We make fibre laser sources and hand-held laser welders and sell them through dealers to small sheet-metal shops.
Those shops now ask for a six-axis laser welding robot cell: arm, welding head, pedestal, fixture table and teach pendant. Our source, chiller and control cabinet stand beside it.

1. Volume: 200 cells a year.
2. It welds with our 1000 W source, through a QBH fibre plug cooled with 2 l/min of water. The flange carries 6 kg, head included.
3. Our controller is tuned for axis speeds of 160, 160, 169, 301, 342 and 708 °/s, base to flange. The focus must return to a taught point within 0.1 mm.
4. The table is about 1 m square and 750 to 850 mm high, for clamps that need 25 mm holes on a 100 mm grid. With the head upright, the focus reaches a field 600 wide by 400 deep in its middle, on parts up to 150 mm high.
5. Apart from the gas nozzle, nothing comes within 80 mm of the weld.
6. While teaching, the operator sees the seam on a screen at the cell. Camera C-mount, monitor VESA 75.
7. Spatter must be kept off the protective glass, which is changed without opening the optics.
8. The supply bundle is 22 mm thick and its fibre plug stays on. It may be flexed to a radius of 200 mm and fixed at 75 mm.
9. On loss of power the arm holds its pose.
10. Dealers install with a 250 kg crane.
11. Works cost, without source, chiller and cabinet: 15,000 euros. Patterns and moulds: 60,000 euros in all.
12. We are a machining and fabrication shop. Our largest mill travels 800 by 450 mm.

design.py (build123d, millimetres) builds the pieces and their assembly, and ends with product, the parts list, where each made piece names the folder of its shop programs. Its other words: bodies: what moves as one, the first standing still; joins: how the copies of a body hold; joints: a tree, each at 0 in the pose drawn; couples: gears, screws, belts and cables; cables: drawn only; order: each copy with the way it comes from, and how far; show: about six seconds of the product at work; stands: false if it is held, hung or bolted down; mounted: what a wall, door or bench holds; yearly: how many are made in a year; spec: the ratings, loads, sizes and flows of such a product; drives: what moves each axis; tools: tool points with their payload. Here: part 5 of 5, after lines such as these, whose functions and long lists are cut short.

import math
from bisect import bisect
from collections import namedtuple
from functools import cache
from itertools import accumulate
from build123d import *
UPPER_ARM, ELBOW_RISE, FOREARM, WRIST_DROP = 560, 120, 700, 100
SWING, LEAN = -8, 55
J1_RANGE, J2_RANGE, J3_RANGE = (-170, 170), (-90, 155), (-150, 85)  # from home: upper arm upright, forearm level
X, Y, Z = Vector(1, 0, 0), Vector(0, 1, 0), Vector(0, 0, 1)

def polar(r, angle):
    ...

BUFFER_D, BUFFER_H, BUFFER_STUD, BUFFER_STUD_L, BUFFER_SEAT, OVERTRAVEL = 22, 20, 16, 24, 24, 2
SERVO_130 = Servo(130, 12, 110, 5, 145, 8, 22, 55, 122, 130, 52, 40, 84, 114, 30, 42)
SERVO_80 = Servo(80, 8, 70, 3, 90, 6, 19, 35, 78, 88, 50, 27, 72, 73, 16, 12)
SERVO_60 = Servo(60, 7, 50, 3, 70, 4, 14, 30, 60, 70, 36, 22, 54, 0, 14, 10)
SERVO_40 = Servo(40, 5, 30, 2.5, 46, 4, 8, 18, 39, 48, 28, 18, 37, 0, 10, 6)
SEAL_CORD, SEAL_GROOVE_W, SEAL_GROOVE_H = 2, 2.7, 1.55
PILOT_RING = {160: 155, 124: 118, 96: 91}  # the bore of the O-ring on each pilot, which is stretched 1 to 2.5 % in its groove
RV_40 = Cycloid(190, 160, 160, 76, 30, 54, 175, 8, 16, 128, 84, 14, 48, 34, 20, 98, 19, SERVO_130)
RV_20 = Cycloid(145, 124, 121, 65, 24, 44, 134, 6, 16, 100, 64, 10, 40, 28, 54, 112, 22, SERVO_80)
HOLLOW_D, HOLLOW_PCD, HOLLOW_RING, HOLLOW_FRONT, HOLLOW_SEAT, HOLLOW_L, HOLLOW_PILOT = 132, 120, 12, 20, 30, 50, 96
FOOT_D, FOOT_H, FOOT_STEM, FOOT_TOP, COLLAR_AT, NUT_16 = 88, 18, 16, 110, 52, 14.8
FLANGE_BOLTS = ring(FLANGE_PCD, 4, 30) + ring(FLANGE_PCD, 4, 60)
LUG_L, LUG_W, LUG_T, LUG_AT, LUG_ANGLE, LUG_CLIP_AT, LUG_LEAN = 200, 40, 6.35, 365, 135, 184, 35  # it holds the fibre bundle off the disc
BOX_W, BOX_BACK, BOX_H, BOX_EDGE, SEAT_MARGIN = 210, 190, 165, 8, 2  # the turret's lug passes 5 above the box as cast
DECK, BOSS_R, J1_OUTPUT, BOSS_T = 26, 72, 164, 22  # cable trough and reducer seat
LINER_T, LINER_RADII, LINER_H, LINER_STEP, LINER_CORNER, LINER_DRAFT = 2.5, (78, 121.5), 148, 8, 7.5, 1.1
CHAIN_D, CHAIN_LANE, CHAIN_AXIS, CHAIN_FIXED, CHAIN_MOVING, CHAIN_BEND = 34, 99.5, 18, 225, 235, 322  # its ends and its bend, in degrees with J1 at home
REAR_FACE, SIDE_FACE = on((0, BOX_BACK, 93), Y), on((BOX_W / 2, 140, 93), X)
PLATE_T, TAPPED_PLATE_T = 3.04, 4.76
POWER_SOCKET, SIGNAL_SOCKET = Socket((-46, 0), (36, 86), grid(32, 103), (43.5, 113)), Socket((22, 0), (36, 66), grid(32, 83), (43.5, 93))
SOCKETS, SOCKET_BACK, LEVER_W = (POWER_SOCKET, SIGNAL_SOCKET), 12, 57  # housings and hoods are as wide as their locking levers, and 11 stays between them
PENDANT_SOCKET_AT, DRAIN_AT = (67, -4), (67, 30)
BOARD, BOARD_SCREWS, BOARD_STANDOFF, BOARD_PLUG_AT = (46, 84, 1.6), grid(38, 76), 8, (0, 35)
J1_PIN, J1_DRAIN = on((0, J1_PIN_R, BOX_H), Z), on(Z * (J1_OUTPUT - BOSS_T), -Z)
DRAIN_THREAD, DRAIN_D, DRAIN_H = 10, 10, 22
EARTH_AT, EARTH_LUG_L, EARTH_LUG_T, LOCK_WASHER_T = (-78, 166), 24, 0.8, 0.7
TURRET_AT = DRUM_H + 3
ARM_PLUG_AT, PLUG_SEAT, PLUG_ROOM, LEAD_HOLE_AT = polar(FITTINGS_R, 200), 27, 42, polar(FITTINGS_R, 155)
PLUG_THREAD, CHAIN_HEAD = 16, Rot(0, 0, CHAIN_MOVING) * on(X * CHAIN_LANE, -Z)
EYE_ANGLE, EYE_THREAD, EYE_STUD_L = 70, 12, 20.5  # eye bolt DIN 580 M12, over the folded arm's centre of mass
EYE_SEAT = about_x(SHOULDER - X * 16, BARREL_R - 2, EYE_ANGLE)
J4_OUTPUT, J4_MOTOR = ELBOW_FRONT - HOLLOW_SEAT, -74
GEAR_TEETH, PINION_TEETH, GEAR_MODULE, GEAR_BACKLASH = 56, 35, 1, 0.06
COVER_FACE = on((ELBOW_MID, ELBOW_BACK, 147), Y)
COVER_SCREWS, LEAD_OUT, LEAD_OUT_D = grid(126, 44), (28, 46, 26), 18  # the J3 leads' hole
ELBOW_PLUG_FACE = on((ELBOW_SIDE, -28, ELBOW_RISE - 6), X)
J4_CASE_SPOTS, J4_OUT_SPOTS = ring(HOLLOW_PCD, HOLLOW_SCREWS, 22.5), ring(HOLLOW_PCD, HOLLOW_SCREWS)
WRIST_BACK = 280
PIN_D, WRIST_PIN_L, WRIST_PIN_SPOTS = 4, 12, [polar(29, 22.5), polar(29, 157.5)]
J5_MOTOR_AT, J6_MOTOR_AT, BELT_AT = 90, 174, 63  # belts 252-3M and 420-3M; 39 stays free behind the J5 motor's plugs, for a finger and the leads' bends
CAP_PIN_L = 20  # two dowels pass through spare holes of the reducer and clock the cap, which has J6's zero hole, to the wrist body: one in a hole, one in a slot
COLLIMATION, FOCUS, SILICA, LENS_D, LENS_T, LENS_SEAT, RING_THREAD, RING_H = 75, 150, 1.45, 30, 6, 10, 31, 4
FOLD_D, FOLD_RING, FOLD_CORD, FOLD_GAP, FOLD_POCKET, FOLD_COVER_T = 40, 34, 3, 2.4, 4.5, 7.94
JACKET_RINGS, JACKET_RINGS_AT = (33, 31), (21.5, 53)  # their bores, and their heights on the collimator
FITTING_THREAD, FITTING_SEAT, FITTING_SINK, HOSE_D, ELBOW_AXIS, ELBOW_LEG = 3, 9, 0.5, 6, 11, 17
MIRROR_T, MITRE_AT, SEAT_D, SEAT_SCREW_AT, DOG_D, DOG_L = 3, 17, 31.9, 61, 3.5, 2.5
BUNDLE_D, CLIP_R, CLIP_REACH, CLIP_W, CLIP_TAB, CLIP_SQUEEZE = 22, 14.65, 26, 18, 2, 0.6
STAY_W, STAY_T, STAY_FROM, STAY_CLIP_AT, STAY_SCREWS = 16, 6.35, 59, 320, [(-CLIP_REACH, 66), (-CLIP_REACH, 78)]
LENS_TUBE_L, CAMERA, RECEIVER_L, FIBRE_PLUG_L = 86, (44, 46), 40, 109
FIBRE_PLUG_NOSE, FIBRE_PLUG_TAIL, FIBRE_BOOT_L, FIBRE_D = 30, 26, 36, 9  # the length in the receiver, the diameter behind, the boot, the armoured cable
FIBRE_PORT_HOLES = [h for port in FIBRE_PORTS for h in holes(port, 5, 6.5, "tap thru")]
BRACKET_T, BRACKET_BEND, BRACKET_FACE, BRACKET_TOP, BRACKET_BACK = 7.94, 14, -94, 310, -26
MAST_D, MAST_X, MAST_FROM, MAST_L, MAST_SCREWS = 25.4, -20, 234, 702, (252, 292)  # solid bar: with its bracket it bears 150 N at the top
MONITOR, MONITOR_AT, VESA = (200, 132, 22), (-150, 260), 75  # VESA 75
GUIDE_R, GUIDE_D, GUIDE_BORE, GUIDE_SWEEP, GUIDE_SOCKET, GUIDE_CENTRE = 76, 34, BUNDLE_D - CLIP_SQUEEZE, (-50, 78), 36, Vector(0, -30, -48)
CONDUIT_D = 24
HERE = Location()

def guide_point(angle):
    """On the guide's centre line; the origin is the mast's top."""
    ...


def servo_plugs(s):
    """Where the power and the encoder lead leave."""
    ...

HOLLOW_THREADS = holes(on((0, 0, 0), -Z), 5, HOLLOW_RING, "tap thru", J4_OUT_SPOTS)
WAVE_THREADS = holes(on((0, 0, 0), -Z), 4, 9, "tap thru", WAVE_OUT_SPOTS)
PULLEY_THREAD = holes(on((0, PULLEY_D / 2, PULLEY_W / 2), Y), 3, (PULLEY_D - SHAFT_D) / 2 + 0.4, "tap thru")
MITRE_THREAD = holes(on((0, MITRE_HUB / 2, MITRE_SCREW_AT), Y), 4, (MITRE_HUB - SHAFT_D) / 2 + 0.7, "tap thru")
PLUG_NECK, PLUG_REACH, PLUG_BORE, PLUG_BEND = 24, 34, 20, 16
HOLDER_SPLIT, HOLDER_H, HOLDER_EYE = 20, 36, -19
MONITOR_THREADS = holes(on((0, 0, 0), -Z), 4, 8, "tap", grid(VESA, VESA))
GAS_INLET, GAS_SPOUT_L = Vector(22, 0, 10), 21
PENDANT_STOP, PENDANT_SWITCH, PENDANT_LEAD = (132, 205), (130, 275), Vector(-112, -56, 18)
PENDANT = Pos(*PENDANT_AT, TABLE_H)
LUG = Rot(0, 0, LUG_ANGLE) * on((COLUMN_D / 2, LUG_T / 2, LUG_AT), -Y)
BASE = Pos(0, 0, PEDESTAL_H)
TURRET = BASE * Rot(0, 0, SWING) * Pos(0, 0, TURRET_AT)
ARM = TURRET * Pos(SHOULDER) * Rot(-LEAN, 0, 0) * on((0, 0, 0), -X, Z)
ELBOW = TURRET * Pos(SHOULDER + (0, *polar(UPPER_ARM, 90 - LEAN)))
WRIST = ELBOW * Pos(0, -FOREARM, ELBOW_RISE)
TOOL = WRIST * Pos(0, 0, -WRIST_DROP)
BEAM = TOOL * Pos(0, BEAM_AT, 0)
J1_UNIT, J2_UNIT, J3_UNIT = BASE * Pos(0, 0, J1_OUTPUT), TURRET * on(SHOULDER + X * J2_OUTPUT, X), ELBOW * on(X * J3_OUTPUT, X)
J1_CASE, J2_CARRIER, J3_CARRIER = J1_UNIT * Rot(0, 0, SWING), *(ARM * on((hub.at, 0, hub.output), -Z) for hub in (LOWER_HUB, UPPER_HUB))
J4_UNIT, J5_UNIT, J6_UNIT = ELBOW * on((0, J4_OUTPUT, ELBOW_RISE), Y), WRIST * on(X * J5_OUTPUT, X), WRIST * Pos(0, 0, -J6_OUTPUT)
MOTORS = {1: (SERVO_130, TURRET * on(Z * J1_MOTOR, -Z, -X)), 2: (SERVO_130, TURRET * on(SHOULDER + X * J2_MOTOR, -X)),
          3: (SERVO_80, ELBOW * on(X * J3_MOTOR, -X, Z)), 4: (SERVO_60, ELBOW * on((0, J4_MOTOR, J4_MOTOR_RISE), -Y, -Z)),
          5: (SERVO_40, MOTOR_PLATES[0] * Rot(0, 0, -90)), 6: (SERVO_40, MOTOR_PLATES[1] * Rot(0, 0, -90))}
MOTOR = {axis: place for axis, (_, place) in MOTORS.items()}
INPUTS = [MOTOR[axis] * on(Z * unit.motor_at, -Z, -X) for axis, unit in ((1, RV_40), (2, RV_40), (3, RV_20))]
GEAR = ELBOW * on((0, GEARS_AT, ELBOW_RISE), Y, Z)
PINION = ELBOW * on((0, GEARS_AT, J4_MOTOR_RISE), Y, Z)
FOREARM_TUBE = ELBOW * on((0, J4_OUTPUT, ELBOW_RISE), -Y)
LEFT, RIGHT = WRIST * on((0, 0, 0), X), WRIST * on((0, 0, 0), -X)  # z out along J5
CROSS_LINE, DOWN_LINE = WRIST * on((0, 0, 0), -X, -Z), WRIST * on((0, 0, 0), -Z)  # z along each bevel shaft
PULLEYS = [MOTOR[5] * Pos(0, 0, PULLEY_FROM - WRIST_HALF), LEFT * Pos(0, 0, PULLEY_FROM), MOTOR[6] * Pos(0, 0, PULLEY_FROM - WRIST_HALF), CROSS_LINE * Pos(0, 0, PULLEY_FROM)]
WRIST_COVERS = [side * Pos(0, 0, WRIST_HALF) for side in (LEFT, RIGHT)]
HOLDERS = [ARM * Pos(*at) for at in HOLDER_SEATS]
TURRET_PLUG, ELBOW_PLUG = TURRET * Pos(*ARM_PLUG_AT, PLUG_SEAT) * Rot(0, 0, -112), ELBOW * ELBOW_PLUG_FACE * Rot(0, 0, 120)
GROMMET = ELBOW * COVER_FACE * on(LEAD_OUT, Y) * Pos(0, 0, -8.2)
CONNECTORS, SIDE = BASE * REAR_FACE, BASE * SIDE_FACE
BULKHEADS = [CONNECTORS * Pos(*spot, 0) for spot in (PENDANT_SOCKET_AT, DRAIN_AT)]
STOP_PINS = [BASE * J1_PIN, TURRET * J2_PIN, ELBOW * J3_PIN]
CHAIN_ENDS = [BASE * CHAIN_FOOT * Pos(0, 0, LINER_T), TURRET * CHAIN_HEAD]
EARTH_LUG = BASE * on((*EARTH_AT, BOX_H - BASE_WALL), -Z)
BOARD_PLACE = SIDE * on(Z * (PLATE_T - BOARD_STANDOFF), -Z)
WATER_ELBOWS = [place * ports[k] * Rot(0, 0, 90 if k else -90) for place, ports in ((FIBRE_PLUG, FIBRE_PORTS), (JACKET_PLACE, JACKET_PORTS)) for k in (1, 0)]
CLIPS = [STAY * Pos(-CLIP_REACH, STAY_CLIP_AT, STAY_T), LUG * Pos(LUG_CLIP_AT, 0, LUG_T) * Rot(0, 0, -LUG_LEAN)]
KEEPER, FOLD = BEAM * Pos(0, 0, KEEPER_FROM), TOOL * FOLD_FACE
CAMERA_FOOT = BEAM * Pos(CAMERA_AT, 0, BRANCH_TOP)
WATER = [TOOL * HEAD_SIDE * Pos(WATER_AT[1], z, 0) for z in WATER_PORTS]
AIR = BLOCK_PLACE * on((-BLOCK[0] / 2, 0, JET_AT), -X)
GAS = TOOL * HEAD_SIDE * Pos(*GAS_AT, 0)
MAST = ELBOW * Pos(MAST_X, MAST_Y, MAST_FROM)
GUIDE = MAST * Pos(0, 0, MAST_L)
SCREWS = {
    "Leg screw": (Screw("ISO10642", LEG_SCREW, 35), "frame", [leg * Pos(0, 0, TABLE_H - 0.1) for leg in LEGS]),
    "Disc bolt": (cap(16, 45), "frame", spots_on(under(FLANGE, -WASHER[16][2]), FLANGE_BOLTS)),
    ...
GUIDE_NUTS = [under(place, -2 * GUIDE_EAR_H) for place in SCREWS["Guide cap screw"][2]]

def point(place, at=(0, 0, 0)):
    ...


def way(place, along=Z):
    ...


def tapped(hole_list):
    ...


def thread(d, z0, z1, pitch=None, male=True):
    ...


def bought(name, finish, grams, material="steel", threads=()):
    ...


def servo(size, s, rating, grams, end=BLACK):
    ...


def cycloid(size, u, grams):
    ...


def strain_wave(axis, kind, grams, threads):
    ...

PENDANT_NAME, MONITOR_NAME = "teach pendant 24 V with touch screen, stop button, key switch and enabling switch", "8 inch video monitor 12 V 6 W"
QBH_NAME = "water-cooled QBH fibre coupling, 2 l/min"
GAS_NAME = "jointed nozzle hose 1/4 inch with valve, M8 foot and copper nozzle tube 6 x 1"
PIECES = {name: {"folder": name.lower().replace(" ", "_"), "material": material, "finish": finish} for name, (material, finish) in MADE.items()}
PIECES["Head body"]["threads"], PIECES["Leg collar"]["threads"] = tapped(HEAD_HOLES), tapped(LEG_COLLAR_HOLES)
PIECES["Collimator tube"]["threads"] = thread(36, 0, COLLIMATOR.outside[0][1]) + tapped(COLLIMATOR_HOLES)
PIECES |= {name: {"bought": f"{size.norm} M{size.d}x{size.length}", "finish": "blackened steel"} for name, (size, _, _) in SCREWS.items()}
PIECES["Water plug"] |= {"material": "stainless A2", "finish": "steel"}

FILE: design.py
PIECES |= {name: {"bought": norm} for name, norm in {
    "Base dowel": "ISO2338 12x30", "Tool pin": "ISO2338 4x10", "Head pin": "ISO2338 4x10", "Mast pin": "ISO2338 6x16", "Wrist pin": f"ISO2338 {PIN_D}x{WRIST_PIN_L}", "Cap pin": f"ISO2338 {PIN_D}x{CAP_PIN_L}",
    "Guide nut": "ISO4032 M3", "Foot nut": "ISO4032 M16", "Socket nut": "ISO4035 M16x1.5", "Earth nut": "ISO4032 M6", "Clip nut": "ISO4032 M6", "Base washer": "ISO7089 M16", "Guide washer": "ISO7089 M6",
    "J2 washer": "ISO7089 M14", "J3 washer": "ISO7089 M10", "696 inner ring": "BEARING 696", "696 outer ring": "BEARING 696",
    "Standoff": f"STANDOFF M3x{BOARD_STANDOFF}", "688 inner ring": "BEARING 688", "688 outer ring": "BEARING 688", "6805 inner ring": "BEARING 6805", "6805 outer ring": "BEARING 6805",
    **{name: f"ORING {bore}x{SEAL_CORD}" for name, bore in (
        ("Output O-ring", RV_40.seal - SEAL_CORD), ("Case O-ring", PILOT_RING[RV_40.pilot]), ("Motor O-ring", SERVO_130.seal - SEAL_CORD),
        ("J3 output O-ring", RV_20.seal - SEAL_CORD), ("J3 case O-ring", PILOT_RING[RV_20.pilot]), ("J3 motor O-ring", SERVO_80.seal - SEAL_CORD),
        ("J4 case O-ring", PILOT_RING[HOLLOW_PILOT]), *zip(("Lower jacket O-ring", "Upper jacket O-ring"), JACKET_RINGS))}}.items()}
PIECES |= {
    **servo(130, SERVO_130, "200 V 1.5 kW 4.8 N m", 8400), **servo(80, SERVO_80, "200 V 750 W 2.4 N m", 3200, "aluminium"),
    **servo(60, SERVO_60, "200 V 400 W 1.27 N m", 1700), **servo(40, SERVO_40, "200 V 100 W 0.32 N m", 620),
    **cycloid(40, RV_40, 9700), **cycloid(20, RV_20, 4900), **strain_wave(4, "size 25, 50:1, hollow shaft", (1450, 930, 520), HOLLOW_THREADS),
    **strain_wave(5, "size 17 flat, 100:1", (320, 110, 140), WAVE_THREADS), **strain_wave(6, "size 17 flat, 50:1", (320, 110, 140), WAVE_THREADS),
    "J4 lip seal": bought("lip seal G 21 x 29 x 4, NBR on a steel ring", "black rubber", 3, "rubber NBR"),
    "Pulley": bought("timing pulley HTD 3M, 24 teeth, bore 8", "aluminium", 9, "aluminium", tapped(PULLEY_THREAD)),
    "J5 belt": bought("timing belt HTD 252-3M-6", "black rubber", 4, "rubber"), "J6 belt": bought("timing belt HTD 420-3M-6", "black rubber", 7, "rubber"),
    "Mitre gear": bought("hardened mitre gear, module 1, 25 teeth, bore 8", "steel", 30, threads=tapped(MITRE_THREAD)),
    "Levelling foot": bought("levelling foot M16, 88 across", "chrome", 480, threads=thread(FOOT_STEM, FOOT_H + 10, FOOT_TOP)),
    **{f"J{axis} buffer": bought("stop pin M16 of tempered 42CrMo4, core 16 in a polyurethane sleeve 22 x 20", "black plastic", 70, threads=thread(BUFFER_STUD, 0, -BUFFER_STUD_L)) for axis in (1, 2, 3)},
    "Lifting eye": bought("eye bolt DIN 580 M12, 340 kg", "zinc steel", 180, threads=thread(EYE_THREAD, 0, -EYE_STUD_L)),
    "Diamond pin": bought("hardened diamond locating pin, head 12 g6, shank 8 n6", "steel", 13), "End washer": bought("large washer ISO 7093 M3", "zinc steel", 0.35),
    "Drain fitting": bought("push-in fitting M10 for 10 mm tube", "chrome", 24, "brass", thread(DRAIN_THREAD, 0, -10)),
    "Drain union": bought("bulkhead union M16 for 10 mm tube, with screw cap", "chrome", 58, "brass", thread(16, 0, -20, 1.5)),
    "Earth terminal": bought("ring terminal M6 for 2.5 mm2", "zinc steel", 2, "copper"), "Earth lock washer": bought("toothed lock washer DIN 6798 A M6", "zinc steel", 0.4),
    "Power socket": bought("modular heavy connector, size 16B panel housing with rear cable clamp, 6 poles 40 A, 20 poles 16 A and earth, 500 V", "grey paint", 290, "aluminium"),
    "Signal socket": bought("heavy connector, size 10B panel housing with rear cable clamp, 42 poles and earth, 250 V 10 A", "grey paint", 220, "aluminium"),
    "Pendant socket": bought("circular panel connector M16, 12 poles", "chrome", 35, "brass", thread(16, 0, -14, 1.5)),
    "Conduit elbow": bought("divisible conduit elbow M25 on a swivel, bore 20, with strain relief and a knock-out for one lead", "black plastic", 30, "PA6", thread(25, 0, -PLUG_THREAD)),
    "Lead gland": bought("multi-cable gland M25 with split insert", "black plastic", 14, "PA6", thread(25, 0, -PLUG_THREAD)),
    "Wrist cover sleeve": bought("knurled, flanged compression limiter for M3, 3 long", "zinc steel", 0.45), "Elbow cover sleeve": bought("knurled, flanged compression limiter for M4, 3 long", "zinc steel", 0.75),
    **{f"{end} chain end": bought(f"{end.lower()} end bracket with strain relief, for a rotary energy chain 34 across, least radius 50", "zinc steel", 33) for end in ("Fixed", "Moving")},
    "Felt ring": bought("self-adhesive felt sealing strip 6 x 3.5, oiled", "black fabric", 6, "felt"),
    "Grommet": bought("rubber grommet for an 18 hole", "black rubber", 2, "rubber"),
    "Conduit holder": bought("conduit clamp for 24 across, lower half", "black plastic", 10, "PA6"), "Holder cap": bought("conduit clamp for 24 across, upper half", "black plastic", 9, "PA6"),
    "Core plug": bought("rubber blanking plug for a 41 hole", "black rubber", 6, "rubber"),
    "Hose fitting": bought("push-in fitting M5 for 6 mm hose", "chrome", 6, "brass", thread(5, 0, -FITTING_THREAD)),
    "Hose elbow": bought("push-in swivel elbow M5 for 6 mm hose", "#25246b plastic", 5, "brass", thread(5, 0, -FITTING_THREAD)),
    "Bundle clip": bought("rubber-lined pipe clip DIN 3016-1, 22 x 15, for M6", "zinc steel", 16),
    "Gas hose": bought(GAS_NAME, "#2b2a8c plastic", 35, "acetal", thread(8, 0, -8)), "Gas nozzle": bought(GAS_NAME, "copper", 18, "copper"),
    "Collimating lens": bought(f"fused silica lens D30 F{COLLIMATION}, 1070 nm", "clear", 7, "glass"), "Focusing lens": bought(f"fused silica lens D30 F{FOCUS}, 1070 nm", "clear", 8, "glass"),
    "Lens ring": bought("lens retaining ring M31 x 1, bore 25", "black aluminium", 3, "aluminium", thread(RING_THREAD, -RING_H, 0)),
    "Mirror set screw": bought("dog-point set screw ISO 4028 M5 x 20", "blackened steel", 2.7, threads=thread(5, 20 - DOG_L, 0)),
    "Protective window": bought("fused silica window D36 x 2", "clear", 4.5, "glass"), "Dichroic mirror": bought("elliptical dichroic mirror, passes 1070 nm", "clear", 7, "glass"),
    "Window ring": bought("spring-loaded PTFE ring for a D36 window", "white plastic", 1, "PTFE") | {"flexible": True},
    "Fold mirror": bought(f"front-surface mirror D{FOLD_D} x {MIRROR_T}", "chrome", 9, "glass"), "Mirror O-ring": {"bought": f"ORING {FOLD_RING}x{FOLD_CORD}"},
    "Fibre receiver": bought(QBH_NAME, "chrome", 150, "stainless steel", thread(30, 0, -10)), "Fibre plug": bought(QBH_NAME, "aluminium", 260, "stainless steel", tapped(FIBRE_PORT_HOLES)),
    "Lens tube": bought("C-mount camera lens with filter, M26 nose", "black paint", 110, "aluminium", thread(26, 0, 8) + thread(25.4, LENS_TUBE_L + 8, LENS_TUBE_L + 12, 0.794)),
    "Camera": bought("C-mount video camera 12 V 2 W", "#b3231d paint", 120, "aluminium", thread(25.4, 0, 6, 0.794, male=False)),
    "Monitor": bought(MONITOR_NAME, "black plastic", 520, "ABS", tapped(MONITOR_THREADS)), "Monitor screen": bought(MONITOR_NAME, "#1c1f1c plastic", 80, "glass"),
    "Pendant case": bought(PENDANT_NAME, "#2a2b33 plastic", 1300, "ABS"), "Pendant screen": bought(PENDANT_NAME, "#8f8778 plastic", 90, "glass"),
    "Pendant keys": bought(PENDANT_NAME, "#b9bcc0 plastic", 30, "PC"), "Stop button": bought(PENDANT_NAME, "#e2492c plastic", 30, "PC"), "Key switch": bought(PENDANT_NAME, "chrome", 30)}


def copies(name, *numbers):
    """Copies of a piece by number; without numbers, the first."""
    return [f"{name}-{k}" for k in numbers or (1,)]


def each(*names):
    return [name if name.rpartition("-")[2].isdigit() and "-" in name else name + "-1" for name in names]


def all_screws(name):
    return copies(name, *range(1, len(SCREWS[name][2]) + 1))


def motor_parts(axis, parts=("stator", "brake", "encoder")):
    return [f"Servo {MOTORS[axis][0].flange} {part}-{2 if axis in (2, 6) else 1}" for part in parts]


def rotor_of(axis):
    return motor_parts(axis, ["rotor"])


def wave_parts(axis):
    return each(f"J{axis} circular spline", f"J{axis} flexspline", f"J{axis} wave generator")


def bearing(number):
    return copies("688 inner ring", number) + copies("688 outer ring", number)


FOUR, SIX, EIGHT = range(1, 5), range(1, 7), range(1, 9)
BODIES = {
    "frame": [],
    "turret": each("Turret", "RV-40 case-1", "RV-40 case-2", "Case O-ring-1", "Case O-ring-2", "Motor O-ring-1", "Motor O-ring-2", "Conduit elbow-1", "Lead gland", "J2 buffer", "Lifting eye")
    + each("Moving chain end") + motor_parts(1) + motor_parts(2),
    "J1 rotor": rotor_of(1) + each("RV-40 input gear-1"), "J2 rotor": rotor_of(2) + each("RV-40 input gear-2"),
    "upper arm": each("Upper arm", "RV-40 carrier-2", "Output O-ring-2", "RV-20 carrier", "J3 output O-ring", "Shoulder cover", "Arm top cover", "Conduit holder-1", "Conduit holder-2",
                      "Holder cap-1", "Holder cap-2", "Core plug-1", "Core plug-2") + copies("J2 washer", *SIX) + copies("J3 washer", *SIX),
    "elbow": each("Elbow housing", "RV-20 case", "J3 case O-ring", "J3 motor O-ring", "J4 circular spline", "J4 case O-ring", "Cable tube", "Elbow cover", "Grommet", "Conduit elbow-2", "Mast bracket", "Mast", "Mast guide", "Monitor", "Monitor screen")
    + each("J3 buffer", "Guide washer", "Guide cap") + copies("Guide nut", *FOUR) + copies("Mast pin", 1, 2) + copies("Elbow cover sleeve", *FOUR) + motor_parts(3) + motor_parts(4),
    "J3 rotor": rotor_of(3) + each("RV-20 input gear"), "J4 rotor": rotor_of(4) + each("J4 pinion"), "J4 input": each("J4 wave generator", "J4 gear", "J4 lip seal"),
    "forearm": each("Forearm tube", "J4 flexspline", "Wrist housing", "Wrist cover-1", "Wrist cover-2", "Motor plate-1", "Motor plate-2", "J5 belt", "J6 belt", "J5 circular spline",
                    "Input cap", "688 outer ring-1", "Wrist cheek", "6805 outer ring") + motor_parts(5) + motor_parts(6) + copies("Wrist pin", 1, 2) + copies("Wrist cover sleeve", *EIGHT),
    "J5 rotor": rotor_of(5) + each("Pulley-1"), "J5 input": each("J5 shaft", "J5 wave generator", "688 inner ring-1", "696 inner ring", "End washer", "Pulley-2"), "J6 rotor": rotor_of(6) + each("Pulley-3"),
    "wrist": each("Wrist body", "J5 flexspline", "696 outer ring", "Trunnion", "6805 inner ring", "Bevel cartridge", "J6 circular spline", "J6 cap") + copies("688 outer ring", 2, 3, 4, 5)
    + copies("Cap pin", 1, 2),
    "cross shaft": each("Cross shaft", "Mitre gear-1", "Spacer-1", "Pulley-4") + copies("688 inner ring", 2, 3),
    "J6 input": each("J6 shaft", "Mitre gear-2", "Bearing sleeve", "Spacer-2", "J6 wave generator") + copies("688 inner ring", 4, 5),
    "tool": each("J6 flexspline", "Tool flange", "Tool pin", "Head bracket", "Head body", "Collimator tube", "Collimating lens", "Fibre receiver", "Fibre plug", "Mirror seat", "Dichroic mirror",
                 "Focusing lens", "Window block", "Window drawer", "Protective window", "Window ring", "Splash plate", "Camera branch", "Fold mirror", "Lens tube", "Camera", "Gas hose", "Gas nozzle",
                 "Mirror keeper", "Mirror cover", "Mirror O-ring", "Water jacket", "Lower jacket O-ring", "Upper jacket O-ring", "Fibre stay", "Bundle clip-1", "Clip nut")
    + copies("Mirror set screw", 1, 2) + copies("Hose elbow", *FOUR) + copies("Hose fitting", 1, 2, 3) + copies("Lens ring", 1, 2) + copies("Head pin", 1, 2)}
for name, (_, carrier, _) in SCREWS.items():
    BODIES[carrier] += all_screws(name)

JOINS = [  # welds are MAG fillets; the dichroic is set in silicone cement; the protective window lies under its ring
    *(["Column-1", other, "weld"] for other in each("Floor plate", "Column flange", "Bundle lug")),
    ["Name plate-1", "Floor plate-1", "glue"], ["Felt ring-1", "Base-1", "glue"], ["Pendant case-1", "Table top-1", "rests"],
    *([f"Rib-{k}", other, "weld"] for k in FOUR for other in each("Floor plate", "Column", "Column flange")),
    *([f"Leg tube-{k}", f"{end}-{k}", "weld"] for k in FOUR for end in ("Leg cap", "Leg collar")),
    *([f"Standoff-{k}", "Side cover-1", "press"] for k in FOUR), *([f"{pin}-{k}", seat, "press"] for pin, seat in (("Head pin", "Head body-1"), ("Mast pin", "Mast-1"), ("Core plug", "Upper arm-1")) for k in (1, 2)),
    *([f"{pin}-{k}", seat, "press"] for pin, seat in (("Wrist pin", "Wrist housing-1"), ("Cap pin", "Wrist body-1")) for k in (1, 2)),
    *([f"Wrist cover sleeve-{k}", f"Wrist cover-{(k + 3) // 4}", "press"] for k in EIGHT), *([f"Elbow cover sleeve-{k}", "Elbow cover-1", "press"] for k in FOUR),
    ["Base dowel-1", "Top disc-1", "press"], ["Diamond pin-1", "Top disc-1", "press"],
    ["Cable tube-1", "Elbow housing-1", "press"], ["J4 lip seal-1", "J4 wave generator-1", "press"], ["Grommet-1", "Elbow cover-1", "press"], ["Window ring-1", "Window drawer-1", "press"], ["Gas nozzle-1", "Gas hose-1", "press"],
    ["Tool pin-1", "Tool flange-1", "press"], ["6805 inner ring-1", "Trunnion-1", "press"], ["696 outer ring-1", "J5 flexspline-1", "press"],
    *([f"688 inner ring-{k}", shaft, "press"] for k, shaft in enumerate(each("J5 shaft", "Cross shaft", "Cross shaft", "J6 shaft", "J6 shaft"), 1)),
    *([f"688 outer ring-{k}", seat, "press"] for k, seat in enumerate(each("Input cap", "Trunnion", "Trunnion", "Bevel cartridge", "Bevel cartridge"), 1)),
    ["Dichroic mirror-1", "Mirror seat-1", "glue"]]


def hinge(name, parent, child, place, along=Z, limits=None, drawn_at=0):
    return {"name": name, "type": "hinge", "on": parent, "moves": child, "at": point(place), "axis": way(place, along), **({"range": [v - drawn_at for v in limits]} if limits else {})}


# Ranges are the controller's. Within them arm and head can meet the table, the mast the pedestal, and the fibre plug the wrist; the cell's own limits keep them apart.
# With this head on, they hold J5 to 5 degrees above the straight wrist and, with the flange down, J6 to 90 either way. For the fibre's sake they hold J4 to 45 either way, and J1 to the table's sector.
# Where the flange is tipped back past square to the forearm, they hold J4 and J6 to 10 either way, or the bundle would draw taut.
JOINTS = [
    hinge("J1", "frame", "turret", TURRET, Z, J1_RANGE, SWING), hinge("J2", "turret", "upper arm", J2_UNIT, Z, J2_RANGE, -LEAN),
    hinge("J3", "upper arm", "elbow", J3_UNIT, Z, J3_RANGE, LEAN), hinge("J4", "elbow", "forearm", J4_UNIT, Z, (-190, 190)),
    hinge("J5", "forearm", "wrist", J5_UNIT, Z, (-110, 110), 90), hinge("J6", "wrist", "tool", J6_UNIT, Z, (-210, 210)) | {"after": {"J5": -90}},  # the head, not J6 itself, needs a straight wrist for a full turn
    hinge("J1 motor", "turret", "J1 rotor", INPUTS[0]), hinge("J2 motor", "turret", "J2 rotor", INPUTS[1]), hinge("J3 motor", "elbow", "J3 rotor", INPUTS[2]),
    hinge("J4 input", "elbow", "J4 input", GEAR), hinge("J4 motor", "elbow", "J4 rotor", PINION),
    hinge("J5 input", "forearm", "J5 input", PULLEYS[1]), hinge("J5 motor", "forearm", "J5 rotor", PULLEYS[0]),
    hinge("J6 input", "wrist", "J6 input", DOWN_LINE, -Z), hinge("J6 cross shaft", "wrist", "cross shaft", PULLEYS[3]), hinge("J6 motor", "forearm", "J6 rotor", PULLEYS[2])]


def geared(follower, driver, ratio, *between, **more):
    return {"follows": follower, "drive": driver, **({"ratio": ratio} if ratio else {}), "between": each(*between), **more}


COUPLES = [
    geared("J1 motor", "J1", -121, "RV-40 input gear-1", "RV-40 carrier-1", unit=True), geared("J2 motor", "J2", 121, "RV-40 input gear-2", "RV-40 carrier-2", unit=True),
    geared("J3 motor", "J3", -121, "RV-20 input gear", "RV-20 carrier", unit=True),
    geared("J4 input", "J4", -50, "J4 wave generator", "J4 flexspline", unit=True), geared("J4 motor", "J4 input", -GEAR_TEETH / PINION_TEETH, "J4 pinion", "J4 gear"),
    geared("J5 input", "J5", -100, "J5 wave generator", "J5 flexspline", unit=True), geared("J5 motor", "J5 input", None, "Pulley-1", "Pulley-2", belt="J5 belt-1"),
    geared("J6 input", "J6", -50, "J6 wave generator", "J6 flexspline", unit=True), geared("J6 cross shaft", "J6 input", 1, "Mitre gear-1", "Mitre gear-2"),
    geared("J6 motor", "J6 cross shaft", None, "Pulley-3", "Pulley-4", belt="J6 belt-1")]
# Each axis is limited to its reducer's rated and repeated peak torque; J5 and J6 have the flat size 17 unit's, at 100:1 and 50:1. The head is part of the 6 kg payload.
DRIVES = [{"joint": f"J{axis}", "by": motor_parts(axis)[:1] + rotor_of(axis), "rated": rated, "peak": peak, "speed": speed, "brake": True, **({"with": "J5"} if axis == 6 else {})}
          for axis, (rated, peak, speed) in enumerate([(412, 1029, 160), (412, 1029, 160), (167, 412, 169), (39, 98, 301), (16, 37, 342), (11, 23, 708)], 1)]


def via(carrier, place, *points):
    """Points of a cable's way, on one body; a pair is a point with the cable's direction there."""
    pairs = (p if len(p) == 2 else (p, None) for p in map(lambda p: tuple(p), points))
    return [(carrier, Vector(point(place, at)), along and Vector(way(place, along))) for at, along in pairs]


def cable(d, *runs, finish="black rubber"):
    stations, through = [station for run in runs for station in run], []
    for k, (carrier, at, along) in enumerate(stations):
        if not along:
            back, ahead = at - stations[k - 1][1], stations[k + 1][1] - at
            along = back.normalized() * ahead.length + ahead.normalized() * back.length
        through.append([carrier, [round(v, 1) for v in at], [round(v, 3) for v in along.normalized()]])
    return {"d": d, "finish": finish, "through": through}


def on_lane(out, angle, z, sense=1, rise=0):
    """A point in the trough, so far out from the chain's lane, with the direction round it."""
    return (*polar(CHAIN_LANE + out, angle), z), (*polar(sense, angle + 90), rise)


def in_chain(out=0, wide=0):
    """Along the trough's floor, up in the rolling bend, and back under the turret; wide: how far outside the chain's middle in the bend."""
    low, high, bend = DECK + LINER_T + CHAIN_AXIS - wide, TURRET_AT - CHAIN_AXIS + wide, CHAIN_BEND + SWING / 2
    r, last = (high - low) / 2, CHAIN_MOVING + SWING
    turn = [on_lane(out, bend + math.degrees(sin * r / CHAIN_LANE), low + r - cos * r, cos * (1 + out / CHAIN_LANE), sin) for cos, sin in (polar(1, a) for a in range(0, 181, 45))]
    return [*via("frame", BASE, on_lane(out, CHAIN_FIXED, low), *turn[:3]), *via("turret", BASE, *turn[3:], on_lane(out, last, high, -1))]


def over_j1(socket, z, out, wide):
    """From its height in a base socket, through the liner's mouth and the chain, to the tail of the turret's bracket."""
    x, z, low = SOCKETS[socket].at[0], REAR_FACE.position.Z + z, DECK + LINER_T + CHAIN_AXIS - wide
    inward = [((x - 18, 138, z), (-1, -0.7, 0))] if socket else []
    return [*via("frame", BASE, *(((x, BOX_BACK + TAPPED_PLATE_T - SOCKET_BACK - back, z), -Y) for back in (0, 14)), *inward, on_lane(out, 145, (z + low) / 2 + 8, 1, -0.35)),
            *via("frame", CHAIN_ENDS[0], ((out, -12, CHAIN_AXIS - wide), Y)), *in_chain(out, wide), *via("turret", CHAIN_ENDS[1], ((out, 12, CHAIN_AXIS - wide), Y))]


def plug_of(axis, carrier, signal):
    s, place = MOTORS[axis]
    return via(carrier, place, (servo_plugs(s)[signal], -X if s is SERVO_130 else -Y))

def lead_hole(out, wide, u, v):
    """On under the turret, and up through the lead gland."""
    below = via("turret", TURRET, on_lane(out, 185, wide - CHAIN_AXIS - 6, -1))
    return below + via("turret", TURRET * Pos(*LEAD_HOLE_AT, 0), ((u, v, PLUG_SEAT - PLUG_THREAD), Z), ((u, v, PLUG_SEAT + 8), Z))


def through_elbow(carrier, place, angle, bend=0):
    """One of the three cables that lie side by side from a conduit elbow's inner end to the conduit. bend: the radius by which it rises into it from the chain."""
    (x, y), (u, v) = polar(PLUG_BORE / 4, angle), polar(1, 68)
    below = [((x + bend * u, y + bend * v, -PLUG_THREAD - bend), (-u, -v, 0))] if bend else []
    return via(carrier, place, *below, ((x, y, -PLUG_THREAD), Z), ((x, y, PLUG_NECK - PLUG_BEND), Z), ((PLUG_BEND, y, PLUG_NECK - x), X), ((PLUG_REACH, y, PLUG_NECK - x), X))


def elbow_plug(angle):
    """Where the harness comes out of the conduit elbow, inside the housing."""
    return via("elbow", ELBOW * ELBOW_PLUG_FACE, ((*polar(PLUG_BORE / 2 - 3, angle), -PLUG_THREAD), -Z))


def eye(holder):
    return via("upper arm", HOLDERS[holder], *(((x, HOLDER_EYE, HOLDER_SPLIT), X) for x in (-9, 9)))


def clipped(carrier, clip, sense):
    return via(carrier, clip, *(((CLIP_REACH, y * sense, CLIP_R), Y * sense) for y in (-CLIP_W / 2, CLIP_W / 2)))


def to_wrist(axis, signal, x, z, *last):
    """Through the hollow J4 shaft and the forearm, and by the last points to a motor's plug."""
    return [*elbow_plug((115 if signal else 160) + 90 * (axis - 5)), *via("elbow", ELBOW * Pos(x, 0, ELBOW_RISE + z), (Vector(24, -34, -4), (-1, -0.5, 0)), (Y * (J4_MOTOR + 6), -Y), (Y * J4_OUTPUT, -Y)),
            *via("forearm", WRIST, ((x, WRIST_BACK + 140, z - 12), -Y), ((x, WRIST_BACK - 10, z), -Y), *last), *plug_of(axis, "forearm", signal)]


def into_bundle(angle, beside=True):
    """Up beside the fibre plug, and round its boot into the bundle's sleeve."""
    return via("tool", BEAM, *[((*polar(24, angle), 250), Z)] * beside, ((*polar((FIBRE_D + HOSE_D) / 2, angle), STAY_CLIP_AT - CLIP_W / 2), Z))


def elbow_end(number, sense):
    return via("tool", WATER_ELBOWS[number], ((ELBOW_LEG, 0, ELBOW_AXIS), X * sense))


ROBOT = Rot(0, 0, SWING)
COVER_HOLE = ELBOW * COVER_FACE * Pos(*LEAD_OUT)
HOSE = "#c9d4ea plastic"
# The controller's cabinet is left out; it holds the six servo drivers, the brake outputs, a fuse for each rail and the two-channel stop relay.
# Rails, all from the cabinet through the base sockets:
#   200 V three-phase from each driver: J1 and J2 7.6 A (23 A peak, 1.5 mm2), J3 4.4 A (13 A, 0.75 mm2), J4 2.8 A (8.5 A), J5 and J6 1.1 A (3.3 A, 0.5 mm2), with earth: power socket,
#     J1 and J2 on its six 40 A poles, J3 to J6 and the brakes with their common on nineteen of its 16 A poles
#   24 V 3 A for the six brakes, one output each, in each motor's power lead
#   5 V 0.6 A and one RS-485 pair for each encoder: signal socket; 3.6 V 0.4 mA from the battery board keeps their turns counted
#   12 V 0.7 A for monitor and camera: through the conduit to the monitor, and in the fibre bundle to the camera
#   24 V 0.5 A for the pendant, from the signal socket on to its own; its stop button and enabling switch open the stop relay, which cuts the drivers, drops the brakes and shuts the laser
#   earth: from the power socket to the stud in the base, and in each motor's lead to the link that carries it
# J1 and J2 have leads of their own; J3 to J6 share two power cables and a signal cable, of thin-walled ETFE cores, which run unbroken
# from the base's sockets through the conduit and its two elbows, part inside the elbow housing, and end in the motors' own plugs.
# All seven that cross J1 are chain cables, rated for a moving bend of five diameters. The conduit is 790 long over J3, 100 more than the longest way there.
# The bundle carries the fibre with its interlock, cooling water, air for the cross jet, shielding gas and the camera's cable.
# It is clamped at the head, in the mast's guide and on the pedestal, and slides nowhere. Between them it hangs free, 1050 long in front and 2280 behind.
CABLES = [
    cable(CHAIN_D, in_chain(), finish="black plastic"),  # the energy chain, drawn round and without its links
    *(cable(8, over_j1(*lie), through_elbow("turret", TURRET_PLUG, angle, 24)) for lie, angle in (((0, -13.5, 4.2, 6.2), 60), ((0, -4.5, -4.2, 6.2), -60), ((1, -8, -8.3, -1), 180))),
    *(cable(8, through_elbow("elbow", ELBOW_PLUG, angle)) for angle in (60, -60, 180)),
    cable(8, over_j1(0, 13.5, 8.3, -1), lead_hole(8.3, -1, -5, -3), via("turret", TURRET, ((-84, 70, 130), (0.3, 0.3, 1))), plug_of(1, "turret", 0)),
    cable(5, over_j1(1, 8, 4, -8), lead_hole(4, -8, -4, 6), via("turret", TURRET, ((-76, 94, 150), (0.1, 0.1, 1)), ((-66, 90, 240), (0.2, 0, 1))), plug_of(1, "turret", 1)),
    cable(8, over_j1(0, 4.5, 0, -1), lead_hole(0, -1, 5, -3), via("turret", TURRET, on_lane(12, 125, 84, -1), on_lane(12, 60, 72, -1), ((112, 0, 70), -Y), ((108, -80, 96), (0, -1, 0.7))), plug_of(2, "turret", 0)),
    cable(5, over_j1(1, 1, -4, -8), lead_hole(-4, -8, 4, 6), via("turret", TURRET, on_lane(20, 130, 76, -1), on_lane(20, 60, 68, -1), ((122, 0, 68), (0.1, -1, 0)), ((176, -80, 96), (0.8, -1, 0.7))), plug_of(2, "turret", 1)),
    cable(CONDUIT_D, via("turret", TURRET_PLUG, ((PLUG_REACH, 0, PLUG_NECK), X)), via("turret", ROBOT, ((-151, -171, 694), (-0.3, -1, 0.15)), ((-193, -249, 764), (-0.3, -0.2, 1))), eye(0), eye(1),
          via("upper arm", ROBOT, ((-198, 190, 1172), (-0.6, 0, 1))), via("elbow", ROBOT, ((-154, 77, 1294), (0.9, -1, 0)), ((45, 84, 1381), (0.9, 1, -0.3))), via("elbow", ELBOW_PLUG, ((PLUG_REACH, 0, PLUG_NECK), -X))),
    cable(6, elbow_plug(-20), via("elbow", ELBOW, ((45, -20, 129), (-0.4, 0.2, 1)), ((31, 31, 126), (0.6, 0.4, -1))), via("elbow", COVER_HOLE, ((3, -2, 0), Y)),
          via("elbow", ELBOW, ((46, 67, 54), (0.3, 1, -0.8)), ((81, 88, 11), (1, -0.8, -0.8))), plug_of(3, "elbow", 0)),
    cable(4, elbow_plug(-65), via("elbow", ELBOW, ((32, -5, 123), (-0.4, 1, 0.4))), via("elbow", COVER_HOLE, ((-4, -2, 0), Y)), via("elbow", ELBOW, (62, 70, 50), ((150, 78, 6), (1, 0, -0.25))), plug_of(3, "elbow", 1)),
    cable(5, elbow_plug(70), via("elbow", ELBOW, ((54, -27, 144), (0.4, 0.2, 1))), plug_of(4, "elbow", 0)),
    cable(4, elbow_plug(25), via("elbow", ELBOW, ((50, -4, 124), (0, 1, 0.1)), ((56, 35, 150), (-0.1, 0.6, 1))), plug_of(4, "elbow", 1)),
    cable(5, to_wrist(5, 0, 3, 3, ((5, 226, 14), (0.1, -1, 0.4)), ((9, J6_MOTOR_AT, 26), (0.1, -1, -0.1)), ((11, 144, 10), (0, -1, -0.7)))),
    cable(4, to_wrist(5, 1, -3, 3, ((-8, 226, 14), (-0.2, -1, 0.4)), ((-22, J6_MOTOR_AT, 25), (-0.3, -1, -0.1)), ((-32, 143, 10), (-0.2, -1, -0.7)))),
    cable(5, to_wrist(6, 0, -3, -3)), cable(4, to_wrist(6, 1, 3, -3, ((20, 231, -1), (0.8, -1, 0.1)))),
    cable(4, via("frame", BOARD_PLACE, ((*BOARD_PLUG_AT, BOARD[2]), Z)), via("frame", BASE, (50, 146, 120)), via("frame", CONNECTORS, ((SIGNAL_SOCKET.at[0] + 8, -28, TAPPED_PLATE_T - SOCKET_BACK), Z))),
    cable(6, via("frame", CONNECTORS, ((*PENDANT_SOCKET_AT, TAPPED_PLATE_T - 14), -Z), ((49, 12, -41), (-1, 0.9, 0)), ((SIGNAL_SOCKET.at[0] + 8, 28, TAPPED_PLATE_T - SOCKET_BACK), Z))),
    cable(4, via("frame", CONNECTORS, ((POWER_SOCKET.at[0] + 12, -30, TAPPED_PLATE_T - SOCKET_BACK), -Z)), via("frame", BASE, ((-34, 165, 134), (-0.2, -0.5, 1))),
          via("frame", EARTH_LUG, ((EARTH_LUG_L, 0, 3), -X)), finish="#8fb52a rubber"),
    cable(DRAIN_D, via("frame", BASE * J1_DRAIN, (Z * DRAIN_H, Z)), via("frame", BASE, ((0, -10, 56), -Z), ((-4, 38, 7), (-0.1, 1, 0)), ((-8, 100, 7), Y), ((7, 136, 7), (1, 0.8, 0.2)), ((42, 142, 28), (0.9, -0.4, 1))),
          via("frame", BULKHEADS[1], (Z * (TAPPED_PLATE_T - 20), Z)), finish=HOSE),
    cable(BUNDLE_D, clipped("tool", CLIPS[0], 1), via("tool", ROBOT, ((61, -513, 1670), (1, 0.15, 1))), via("elbow", ROBOT, ((42, -60, 2020), (-0.7, 1, 0))),
          via("elbow", GUIDE, *((guide_point(a), (0, *polar(1, -a))) for a in range(GUIDE_SWEEP[0], GUIDE_SWEEP[1] + 1, 32))),
          via("elbow", ROBOT, ((-84, 453, 1551), (-0.3, 0.6, -1))), via("turret", ROBOT, ((-290, 713, 1141), (-0.9, 0.5, -1))), via("frame", ROBOT, ((-555, 639, 715), (-0.1, -0.8, -1))),
          clipped("frame", CLIPS[1], -1), via("frame", LUG * Pos(0, 0, LUG_T + CLIP_R), ((162, -143, 0), -Y), *(((x, BUNDLE_D / 2 - LUG_AT, 0), X) for x in (373, 480))), finish="#2b2925 fabric"),
    cable(7, via("elbow", ELBOW, ((-70, BRACKET_FACE - 11, MONITOR_AT[1] - MONITOR[1] / 2), -Z)), via("elbow", ELBOW, ((-72, -124, 176), -Y), ((-64, -150, 200), Z), (-36, -126, 262), ((24, -104, 300), (1, 0.05, 0.05)), (90, -96, 252), (136, -30, 160)),
          via("elbow", ELBOW_PLUG, ((0, 0, PLUG_NECK + 17), -Z)), finish="grey rubber"),
    # The video lead leaves the bundle behind the guide and is tied down the back of the mast
    cable(4, via("elbow", ELBOW, ((-205, BRACKET_FACE - 11, MONITOR_AT[1] - MONITOR[1] / 2), -Z), ((-184, -102, 160), (1, 0.2, -0.3)), ((-130, -76, 160), (1, 0.4, 0.4)), (-70, -62, 250)),
          via("elbow", MAST, *(((-8, 13, z), Z) for z in (140, MAST_L - 170))), via("elbow", GUIDE, (guide_point(GUIDE_SWEEP[1]) + (0, -4, -28), (0, 0.1, 1)))),
    *(cable(d, via("tool", CAMERA_FOOT * Pos(x, 0, LENS_TUBE_L + CAMERA[1] + rise), ((0, 0, 0), Z), ((30, -4, 42), (1, -0.2, 0.1))), into_bundle(angle)) for d, x, rise, angle in ((5, -6, 22, 222), (4, 9, 8, 258))),
    cable(HOSE_D, elbow_end(0, 1), via("tool", BEAM, ((16, 0, 292), (-0.8, 0, 1))), into_bundle(0, beside=False), finish=HOSE),
    cable(HOSE_D, elbow_end(1, 1), elbow_end(2, -1), finish=HOSE),
    cable(HOSE_D, elbow_end(3, 1), via("tool", BEAM, ((48, 2, 64), (0.3, 0.1, -1)), ((75, 17, -62), (0.1, 0.5, -1))), via("tool", WATER[0], (Z * 16, -Z)), finish=HOSE),
    cable(HOSE_D, via("tool", WATER[1], (Z * 16, Z)), via("tool", BEAM, ((73, 40, -21), Z), ((46, 20, 80), (-0.3, 0, 1))), into_bundle(47), finish=HOSE),
    # The gas hose climbs the head's side, outside the circle that the wrist covers sweep as J6 turns.
    cable(HOSE_D, via("tool", GAS, (GAS_INLET, X)), via("tool", BEAM, ((50, 180, -41), Z), ((51, 123, 0), -Y), ((76, 44, 10), (0.1, -1, 0.4)), ((56, -4, 110), (-0.4, -0.2, 1))), into_bundle(310), finish=HOSE),
    cable(HOSE_D, via("tool", AIR, (Z * 16, Z)), via("tool", BEAM, (-92, -4, -108), ((-146, 4, -40), (0, 0.3, 1)), ((-118, 44, 14), (1, 0.2, 0.6)), (-56, 18, 76)), into_bundle(180), finish="#d9d6cc plastic"),
    cable(9, via("frame", PENDANT, (PENDANT_LEAD, PENDANT_LEAD - Vector(-86, 8, 22))),
          via("frame", HERE, (140, -1735, 700), (100, -1722, 480), (88, -1720, 260), (135, -1725, 55), ((285, -1738, 4.5), (1, 0.2, 0)), (415, -1615, 4.5), (514, -1412, 4.5), (596, -1144, 4.5), (590, -740, 4.5),
              (532, -400, 4.5), (457, -23, 4.5), (340, 341, 4.5), (198, 607, 4.5), (18, 811, 4.5), (-140, 790, 4.5), ((-130, 560, 4.5), (0.3, -1, 0)), ((-50, 380, 200), (0.15, -0.15, 1)), (50, 320, 490)),
          via("frame", CONNECTORS, ((*PENDANT_SOCKET_AT, TAPPED_PLATE_T + 22), -Z)), finish="#d9402a rubber")]


def put(names, place=None, along=Z, travel=60):
    """One step: the copies come in from that side of the place."""
    names = [names] if isinstance(names, str) else names
    step = {"put": [name if name[0] == "@" else each(name)[0] for name in names]}
    return step | {"from": way(place, along), "travel": travel} if place else step


def drive(*names):
    return [put(all_screws(name), SCREWS[name][2][0], Z, SCREWS[name][0].length + 4) for name in names]


def drive_each(name):
    """Screws that each go in their own way."""
    return [put(copy, place, Z, 24) for copy, place in zip(all_screws(name), SCREWS[name][2])]


def group(name, *steps):
    return {"group": name, "steps": list(steps)}


def motor(axis):
    return motor_parts(axis) + rotor_of(axis)


def cycloid_parts(size, number=1):
    return [f"RV-{size} {part}-{number}" for part in ("case", "carrier", "input gear")]


def sealed_unit(axis, size, number, seal, place):
    return group(f"J{axis} unit", put(cycloid_parts(size, number)), put(seal, place, Z, 20))


def bevel_set(name, shaft, housing, number, line, mitre_screw, sleeved=False):
    """A bevel shaft in its two bearings."""
    return group(name, put(housing), put(bearing(2 * number), line, -Z, 8), put(shaft, line, -Z, 70), *[put("Bearing sleeve", line, Z, 50)] * sleeved, put(bearing(2 * number + 1), line, Z, 20),
                 put(f"Mitre gear-{number}", line, -Z, 16), *drive(mitre_screw), put(f"Spacer-{number}", line, Z, 20))


def wrist_motor(axis):
    return group(f"J{axis} motor set", put(f"Motor plate-{axis - 4}"), put(motor(axis), MOTOR[axis], -Z, 22), *drive(f"J{axis} motor screw"),
                 put(f"Pulley-{2 * axis - 9}", MOTOR[axis], Z, 14), *drive(f"J{axis} motor set screw"))


ORDER = [
    put("Floor plate"), put("Column", HERE), *(put(f"Rib-{k}", Rot(0, 0, 90 * (k - 1)), X) for k in FOUR), put("Column flange", HERE), put("Bundle lug", LUG, X), put("Name plate", HERE, Z, 10),
    put("Top disc", HERE), put(["Base dowel", "Diamond pin"], HERE, Z, 24),
    *({"put": [name], "path": [[0, 0, -50], way(place, Vector(*spot) * 2)]} for k, (place, spot) in enumerate(zip(SCREWS["Disc bolt"][2], FLANGE_BOLTS), 1) for name in (f"Base washer-{k + 4}", f"Disc bolt-{k}")),
    put("Bundle clip-2", LUG, Z, 10), *drive("Lug clip screw"), put("Clip nut-2", LUG, Z, 14),
    sealed_unit(1, 40, 1, "Case O-ring-1", J1_CASE), sealed_unit(2, 40, 2, "Case O-ring-2", J2_UNIT), sealed_unit(3, 20, 1, "J3 case O-ring", J3_UNIT),
    group("turret", put("Turret"), *drive_each("Turret plug"), put("Lifting eye", TURRET * EYE_SEAT, Z, 24), put("J2 buffer", STOP_PINS[1], Z, 28),
          put("@J1 unit", TURRET, -Z, 90), *drive("J1 case screw"), put("Motor O-ring-1", TURRET, Z, 10), put(motor(1), TURRET, Z, 80), *drive("J1 motor screw", "J1 draw screw"),
          put("@J2 unit", TURRET, -X, 70), *drive("J2 case screw"), put(["Conduit elbow-1", "Lead gland"], TURRET, Z, 20), put("Moving chain end", TURRET, -Z, 10), *drive("Moving end screw")),
    group("connectors", put("Connector plate"), put(["Power socket", "Signal socket"], CONNECTORS, Z, 30), *drive("Socket screw"),
          put(["Pendant socket", "Drain union"], CONNECTORS, Z, 24), put(copies("Socket nut", 1, 2), CONNECTORS, -Z, 20)),
    group("battery", put("Side cover"), put(copies("Standoff", *FOUR), SIDE, Z, 12), put("Battery board", SIDE, -Z, 10), *drive("Board screw")),
    group("foot", put("Base"), put("J1 buffer", BASE, Z, 28), put("Drain fitting", BASE, -Z, 14),
          *drive("Earth screw"), put("Earth terminal", EARTH_LUG, Z, 14), put("Earth lock washer", EARTH_LUG, Z, 14), put("Earth nut", EARTH_LUG, Z, 14),
          put("Trough liner", BASE, Z, 170), put("Fixed chain end", BASE, Z, 170), *drive("Fixed end screw"), put("Felt ring", BASE, Z, 10),
          put("Output O-ring-1", BASE, Z, 30), put("@turret", BASE, Z, 60), *drive("J1 output screw"),
          put("@connectors", CONNECTORS, Z, 40), *drive("Connector plate screw"), put("@battery", SIDE, Z, 30), *drive("Side cover screw")),
    put("@foot", BASE, Z, 30), put(copies("Base washer", *FOUR), BASE, Z, 10), *drive("Base bolt"),
    put("Motor O-ring-2", TURRET, X, 110), put(motor(2), TURRET, X, 170), *drive("J2 motor screw", "J2 draw screw"),
    put("Output O-ring-2", ARM, Z, 10), put("Upper arm", ARM, Z, 70), put(copies("J2 washer", *SIX), ARM, Z, 40), *drive("J2 output screw"),
    *drive("Hub plug"), put("Shoulder cover", ARM, Z, 10), *drive("Shoulder cover screw"), put(copies("Core plug", 1, 2), ARM, Z, 14),
    put(copies("Conduit holder", 1, 2), ARM, Z, 14), put(copies("Holder cap", 1, 2), ARM, Z, 14), *drive("Holder screw"),
    group("J4 unit", put(wave_parts(4)), put("J4 case O-ring", J4_UNIT, Z, 20), put("J4 lip seal", J4_UNIT, Z, 8), put("J4 gear", GEAR, Z, 22), *drive("Gear set screw")),
    group("J4 motor set", put(motor(4)), put("J4 pinion", PINION, -Z, 22), *drive("Pinion set screw")),
    group("hood", put("Elbow cover"), put(copies("Elbow cover sleeve", *FOUR), ELBOW, Y, 8)),
    group("elbow", put("Elbow housing"), put("@J3 unit", ELBOW, -X, 90), *drive("J3 case screw"), put("J3 motor O-ring", ELBOW, X, 80), put(motor(3), ELBOW, X, 110), *drive("J3 motor screw", "J3 draw screw"),
          put("@J4 unit", ELBOW, -Y, 60), *drive("J4 case screw"), put("Cable tube", ELBOW, Y, 180), put("@J4 motor set", ELBOW, Y, 130), *drive("J4 motor screw"),
          put("Conduit elbow-2", ELBOW, X, 24), put("@hood", ELBOW, Y, 60), *drive("Elbow cover screw"), put("Grommet", GROMMET, Z, 12), put("J3 output O-ring", ELBOW, -X, 10),
          put("J3 buffer", STOP_PINS[2], Z, 28), *drive_each("Elbow plug")),
    put("@elbow", ELBOW, X, 30), put(copies("J3 washer", *SIX), ARM, Z, 40), *drive("J3 output screw"), put("Arm top cover", ARM, Z, 10), *drive("Arm top cover screw"),
    # The J5 reducer comes with its wave generator loose, so an anvil backs its output while the 696 is pressed in.
    group("J5 gear", put(wave_parts(5)[:2]), put(["696 inner ring", "696 outer ring"], LEFT, -Z, 10)),
    group("J5 unit", put("Input cap"), put(bearing(1), LEFT, -Z, 10), put("J5 shaft", LEFT, -Z, 24), put("J5 wave generator", LEFT, -Z, 30),
          put("@J5 gear", LEFT, -Z, 30), put("End washer", LEFT, -Z, 6), *drive("J5 generator screw"), put("Pulley-2", LEFT, Z, 14), *drive("J5 shaft set screw")),
    bevel_set("cross set", "Cross shaft", "Trunnion", 1, CROSS_LINE, "Cross mitre screw"), bevel_set("J6 set", "J6 shaft", "Bevel cartridge", 2, DOWN_LINE, "J6 mitre screw", sleeved=True),
    wrist_motor(5), wrist_motor(6),
    group("knuckle", put("Wrist body"), put(copies("Cap pin", 1, 2), DOWN_LINE, Z, 10)), group("flange", put("Tool flange"), put("Tool pin", DOWN_LINE, Z, 10)),
    *(group(f"wrist cover {k}", put(f"Wrist cover-{k}"), put(copies("Wrist cover sleeve", *EIGHT[4 * k - 4:4 * k]), place, Z, 24)) for k, place in enumerate(WRIST_COVERS, 1)),
    group("forearm", put("Wrist housing"), put(copies("Wrist pin", 1, 2), WRIST, Y, 14), put("Forearm tube", FOREARM_TUBE, -Z, 20), *drive("Wrist flange screw"),
          put("@knuckle", WRIST, -Z, 90), *drive_each("Wrist plug"), put("@J5 unit", LEFT, Z, 40), *drive("J5 case screw", "J5 output screw"),
          put("@J6 set", DOWN_LINE, Z, 70), put("@cross set", RIGHT, Z, 50), *drive("Trunnion screw"),
          put(["6805 inner ring", "6805 outer ring"], RIGHT, Z, 30), put("Wrist cheek", RIGHT, Z, 40), *drive("Cheek screw"),
          put("Pulley-4", RIGHT, Z, 14), *drive("Cross shaft set screw"), put(wave_parts(6), DOWN_LINE, Z, 20), *drive("J6 generator screw"), put("J6 cap", DOWN_LINE, Z, 34), *drive("J6 case screw"),
          put("@flange", DOWN_LINE, Z, 10), *drive("Flange screw"),
          # Each belt is endless: it is slipped over its pulleys with the motor slid in, and tensioned by the plate
          put("@J5 motor set", LEFT, Z, 100), {**put("J5 belt"), "in_place": "wound"}, *drive("J5 plate screw"),
          put("@J6 motor set", RIGHT, Z, 100), {**put("J6 belt"), "in_place": "wound"}, *drive("J6 plate screw"),
          put("@wrist cover 1", LEFT, Z, 30), *drive("Left cover screw"), put("@wrist cover 2", RIGHT, Z, 30), *drive("Right cover screw")),
    put("@forearm", FOREARM_TUBE, Z, 40),  # its screws are laid in their open pockets; a straight driver has 270 of room along the tube's waist
    *({"put": [name], "path": [way(place, Z * 24), way(place, Vector(*spot))]} for name, place, spot in zip(all_screws("J4 output screw"), SCREWS["J4 output screw"][2], J4_OUT_SPOTS)),
    put("Head bracket", TOOL, -Z, 14), *drive("Bracket screw"), put(["Gas hose", "Gas nozzle"], GAS, Z, 14),
    group("mirror", put("Mirror seat"), put("Dichroic mirror", TOOL, -Z, 10)),
    group("collimator", put("Collimator tube"), put("Collimating lens", TOOL, -Z, 14), put("Lens ring-1", TOOL, -Z, 12),
          put("Lower jacket O-ring", TOOL, Z, 56), put("Upper jacket O-ring", TOOL, Z, 24), put("Water jacket", TOOL, Z, 60), put(["Fibre receiver", "Fibre plug"], TOOL, Z, 14)),
    group("fold mirror", put("Mirror cover"), put("Fold mirror", FOLD, -Z, 10), put("Mirror O-ring", FOLD, -Z, 10)),
    group("stay", put("Fibre stay"), put("Bundle clip-1", TOOL, -Y, 10), *drive("Stay clip screw"), put("Clip nut", TOOL, -Y, 14)),
    group("drawer", put("Window drawer"), put("Protective window", TOOL, Z, 8), put("Window ring", TOOL, Z, 8)),
    group("head", put("Head body"), put("Mirror keeper", TOOL, Z, 160), put("@mirror", TOOL, Z, 150), put(copies("Mirror set screw", 1, 2), TOOL, X, 24), *drive("Water plug"), put("@collimator", TOOL, Z, 14),
          put("Focusing lens", TOOL, -Z, 14), put("Lens ring-2", TOOL, -Z, 10), put(copies("Head pin", 1, 2), TOOL, Y, 10),
          put("Window block", TOOL, -Z, 10), put("Splash plate", TOOL, -Z, 10), *drive("Block screw"), put("@drawer", TOOL, X, 60), *drive("Drawer screw"),
          put(copies("Hose fitting", 1, 2), TOOL, X, 10), put("Hose fitting-3", TOOL, -X, 10), put("Camera branch", TOOL, -X, 10), *drive("Branch screw"),
          put("@fold mirror", FOLD, Z, 10), *drive("Mirror cover screw"), put("Lens tube", TOOL, Z, 14), put("Camera", TOOL, Z, 10),
          put(copies("Hose elbow", *FOUR), TOOL, X, 10), put("@stay", TOOL, Y, 30), *drive("Stay screw")),
    put("@head", TOOL, -Y, 20), *drive("Head screw"),
    put("Mast bracket", ELBOW, Z, 10), *drive("Mast foot screw"),
    group("mast", put("Mast"), put(copies("Mast pin", 1, 2), ELBOW, -Y, 12)), put("@mast", ELBOW, Y, 20), *drive("Mast bolt"),
    put("Mast guide", ELBOW, Z, 45), put("Guide washer-1", ELBOW, -X, 6), *drive("Guide bolt"),
    put("Guide cap", ELBOW, Z, 30), *drive_each("Guide cap screw"), *(put(f"Guide nut-{k}", place, Z, 8) for k, place in enumerate(GUIDE_NUTS, 1)),
    put(["Monitor", "Monitor screen"], ELBOW, -Y, 10), *drive("Monitor screw"),
    *(group(f"leg {k}", put(f"Leg tube-{k}"), put(f"Leg cap-{k}", HERE, Z, 20), put(f"Leg collar-{k}", HERE, -Z, 20), put(f"Foot nut-{k}", HERE, -Z, 10), put(f"Levelling foot-{k}", HERE, -Z, 80)) for k in FOUR),
    group("table", put("Table top"), *(put(f"@leg {k}", HERE, -Z, 20) for k in FOUR), *drive("Leg screw")),
    put("@table", HERE, -Y, 100), put(["Pendant case", "Pendant screen", "Pendant keys", "Stop button", "Key switch"], HERE, Z, 30)]

SEAM = [(-0.1, 52.7, -19.7, 12, -34, 1.4), (1.2, 67.5, -35.5, 11.8, -32.7, 0.5), (2.1, 81.8, -54, 11.3, -28.5, 0.6), (2.8, 97.7, -77.2, 10.7, -21.2, 1.4), (3.3, 115.3, -105.7, 10.2, -10.4, 3)]
SHOW = [{"move": {f"J{axis}": angle for axis, angle in enumerate(pose, 1)}, "seconds": seconds, **({"steady": True} if pose in SEAM[1:] else {})}
        for pose, seconds in [((-25, 25, -20, -20, -25, -15), 0.8), (SEAM[0], 0.9), *((pose, 0.7) for pose in SEAM[1:]), ((8, 110, -112, 10, 0, 12), 0.4), ((0,) * 6, 1.3)]]

product = {
    "name": "Six-axis laser welding robot cell, 1000 W", "yearly": 200, "pieces": PIECES, "bodies": BODIES, "joins": JOINS, "joints": JOINTS, "couples": COUPLES, "drives": DRIVES,
    "tools": [{"on": "Tool flange-1", "at": point(TOOL), "payload_kg": 6}], "cables": CABLES, "order": ORDER, "show": SHOW,
    "stands": False, "mounted": ["Floor plate-1", *copies("Levelling foot", *FOUR)],  # four M16 floor anchors, not drawn, hold the pedestal; the table only stands on its feet
    "spec": {"grams": 143000 + 190000 + 140000 + 9000,
             "flows": [{"of": "water", "bar": 4, "in": point(inlet, Z * -depth), "out": point(outlet, Z * -depth), "bore": 3}
                       for inlet, outlet, depth in ((*WATER_ELBOWS[:2], 5.5), (*WATER_ELBOWS[2:], 5), (*WATER, 6))]}}
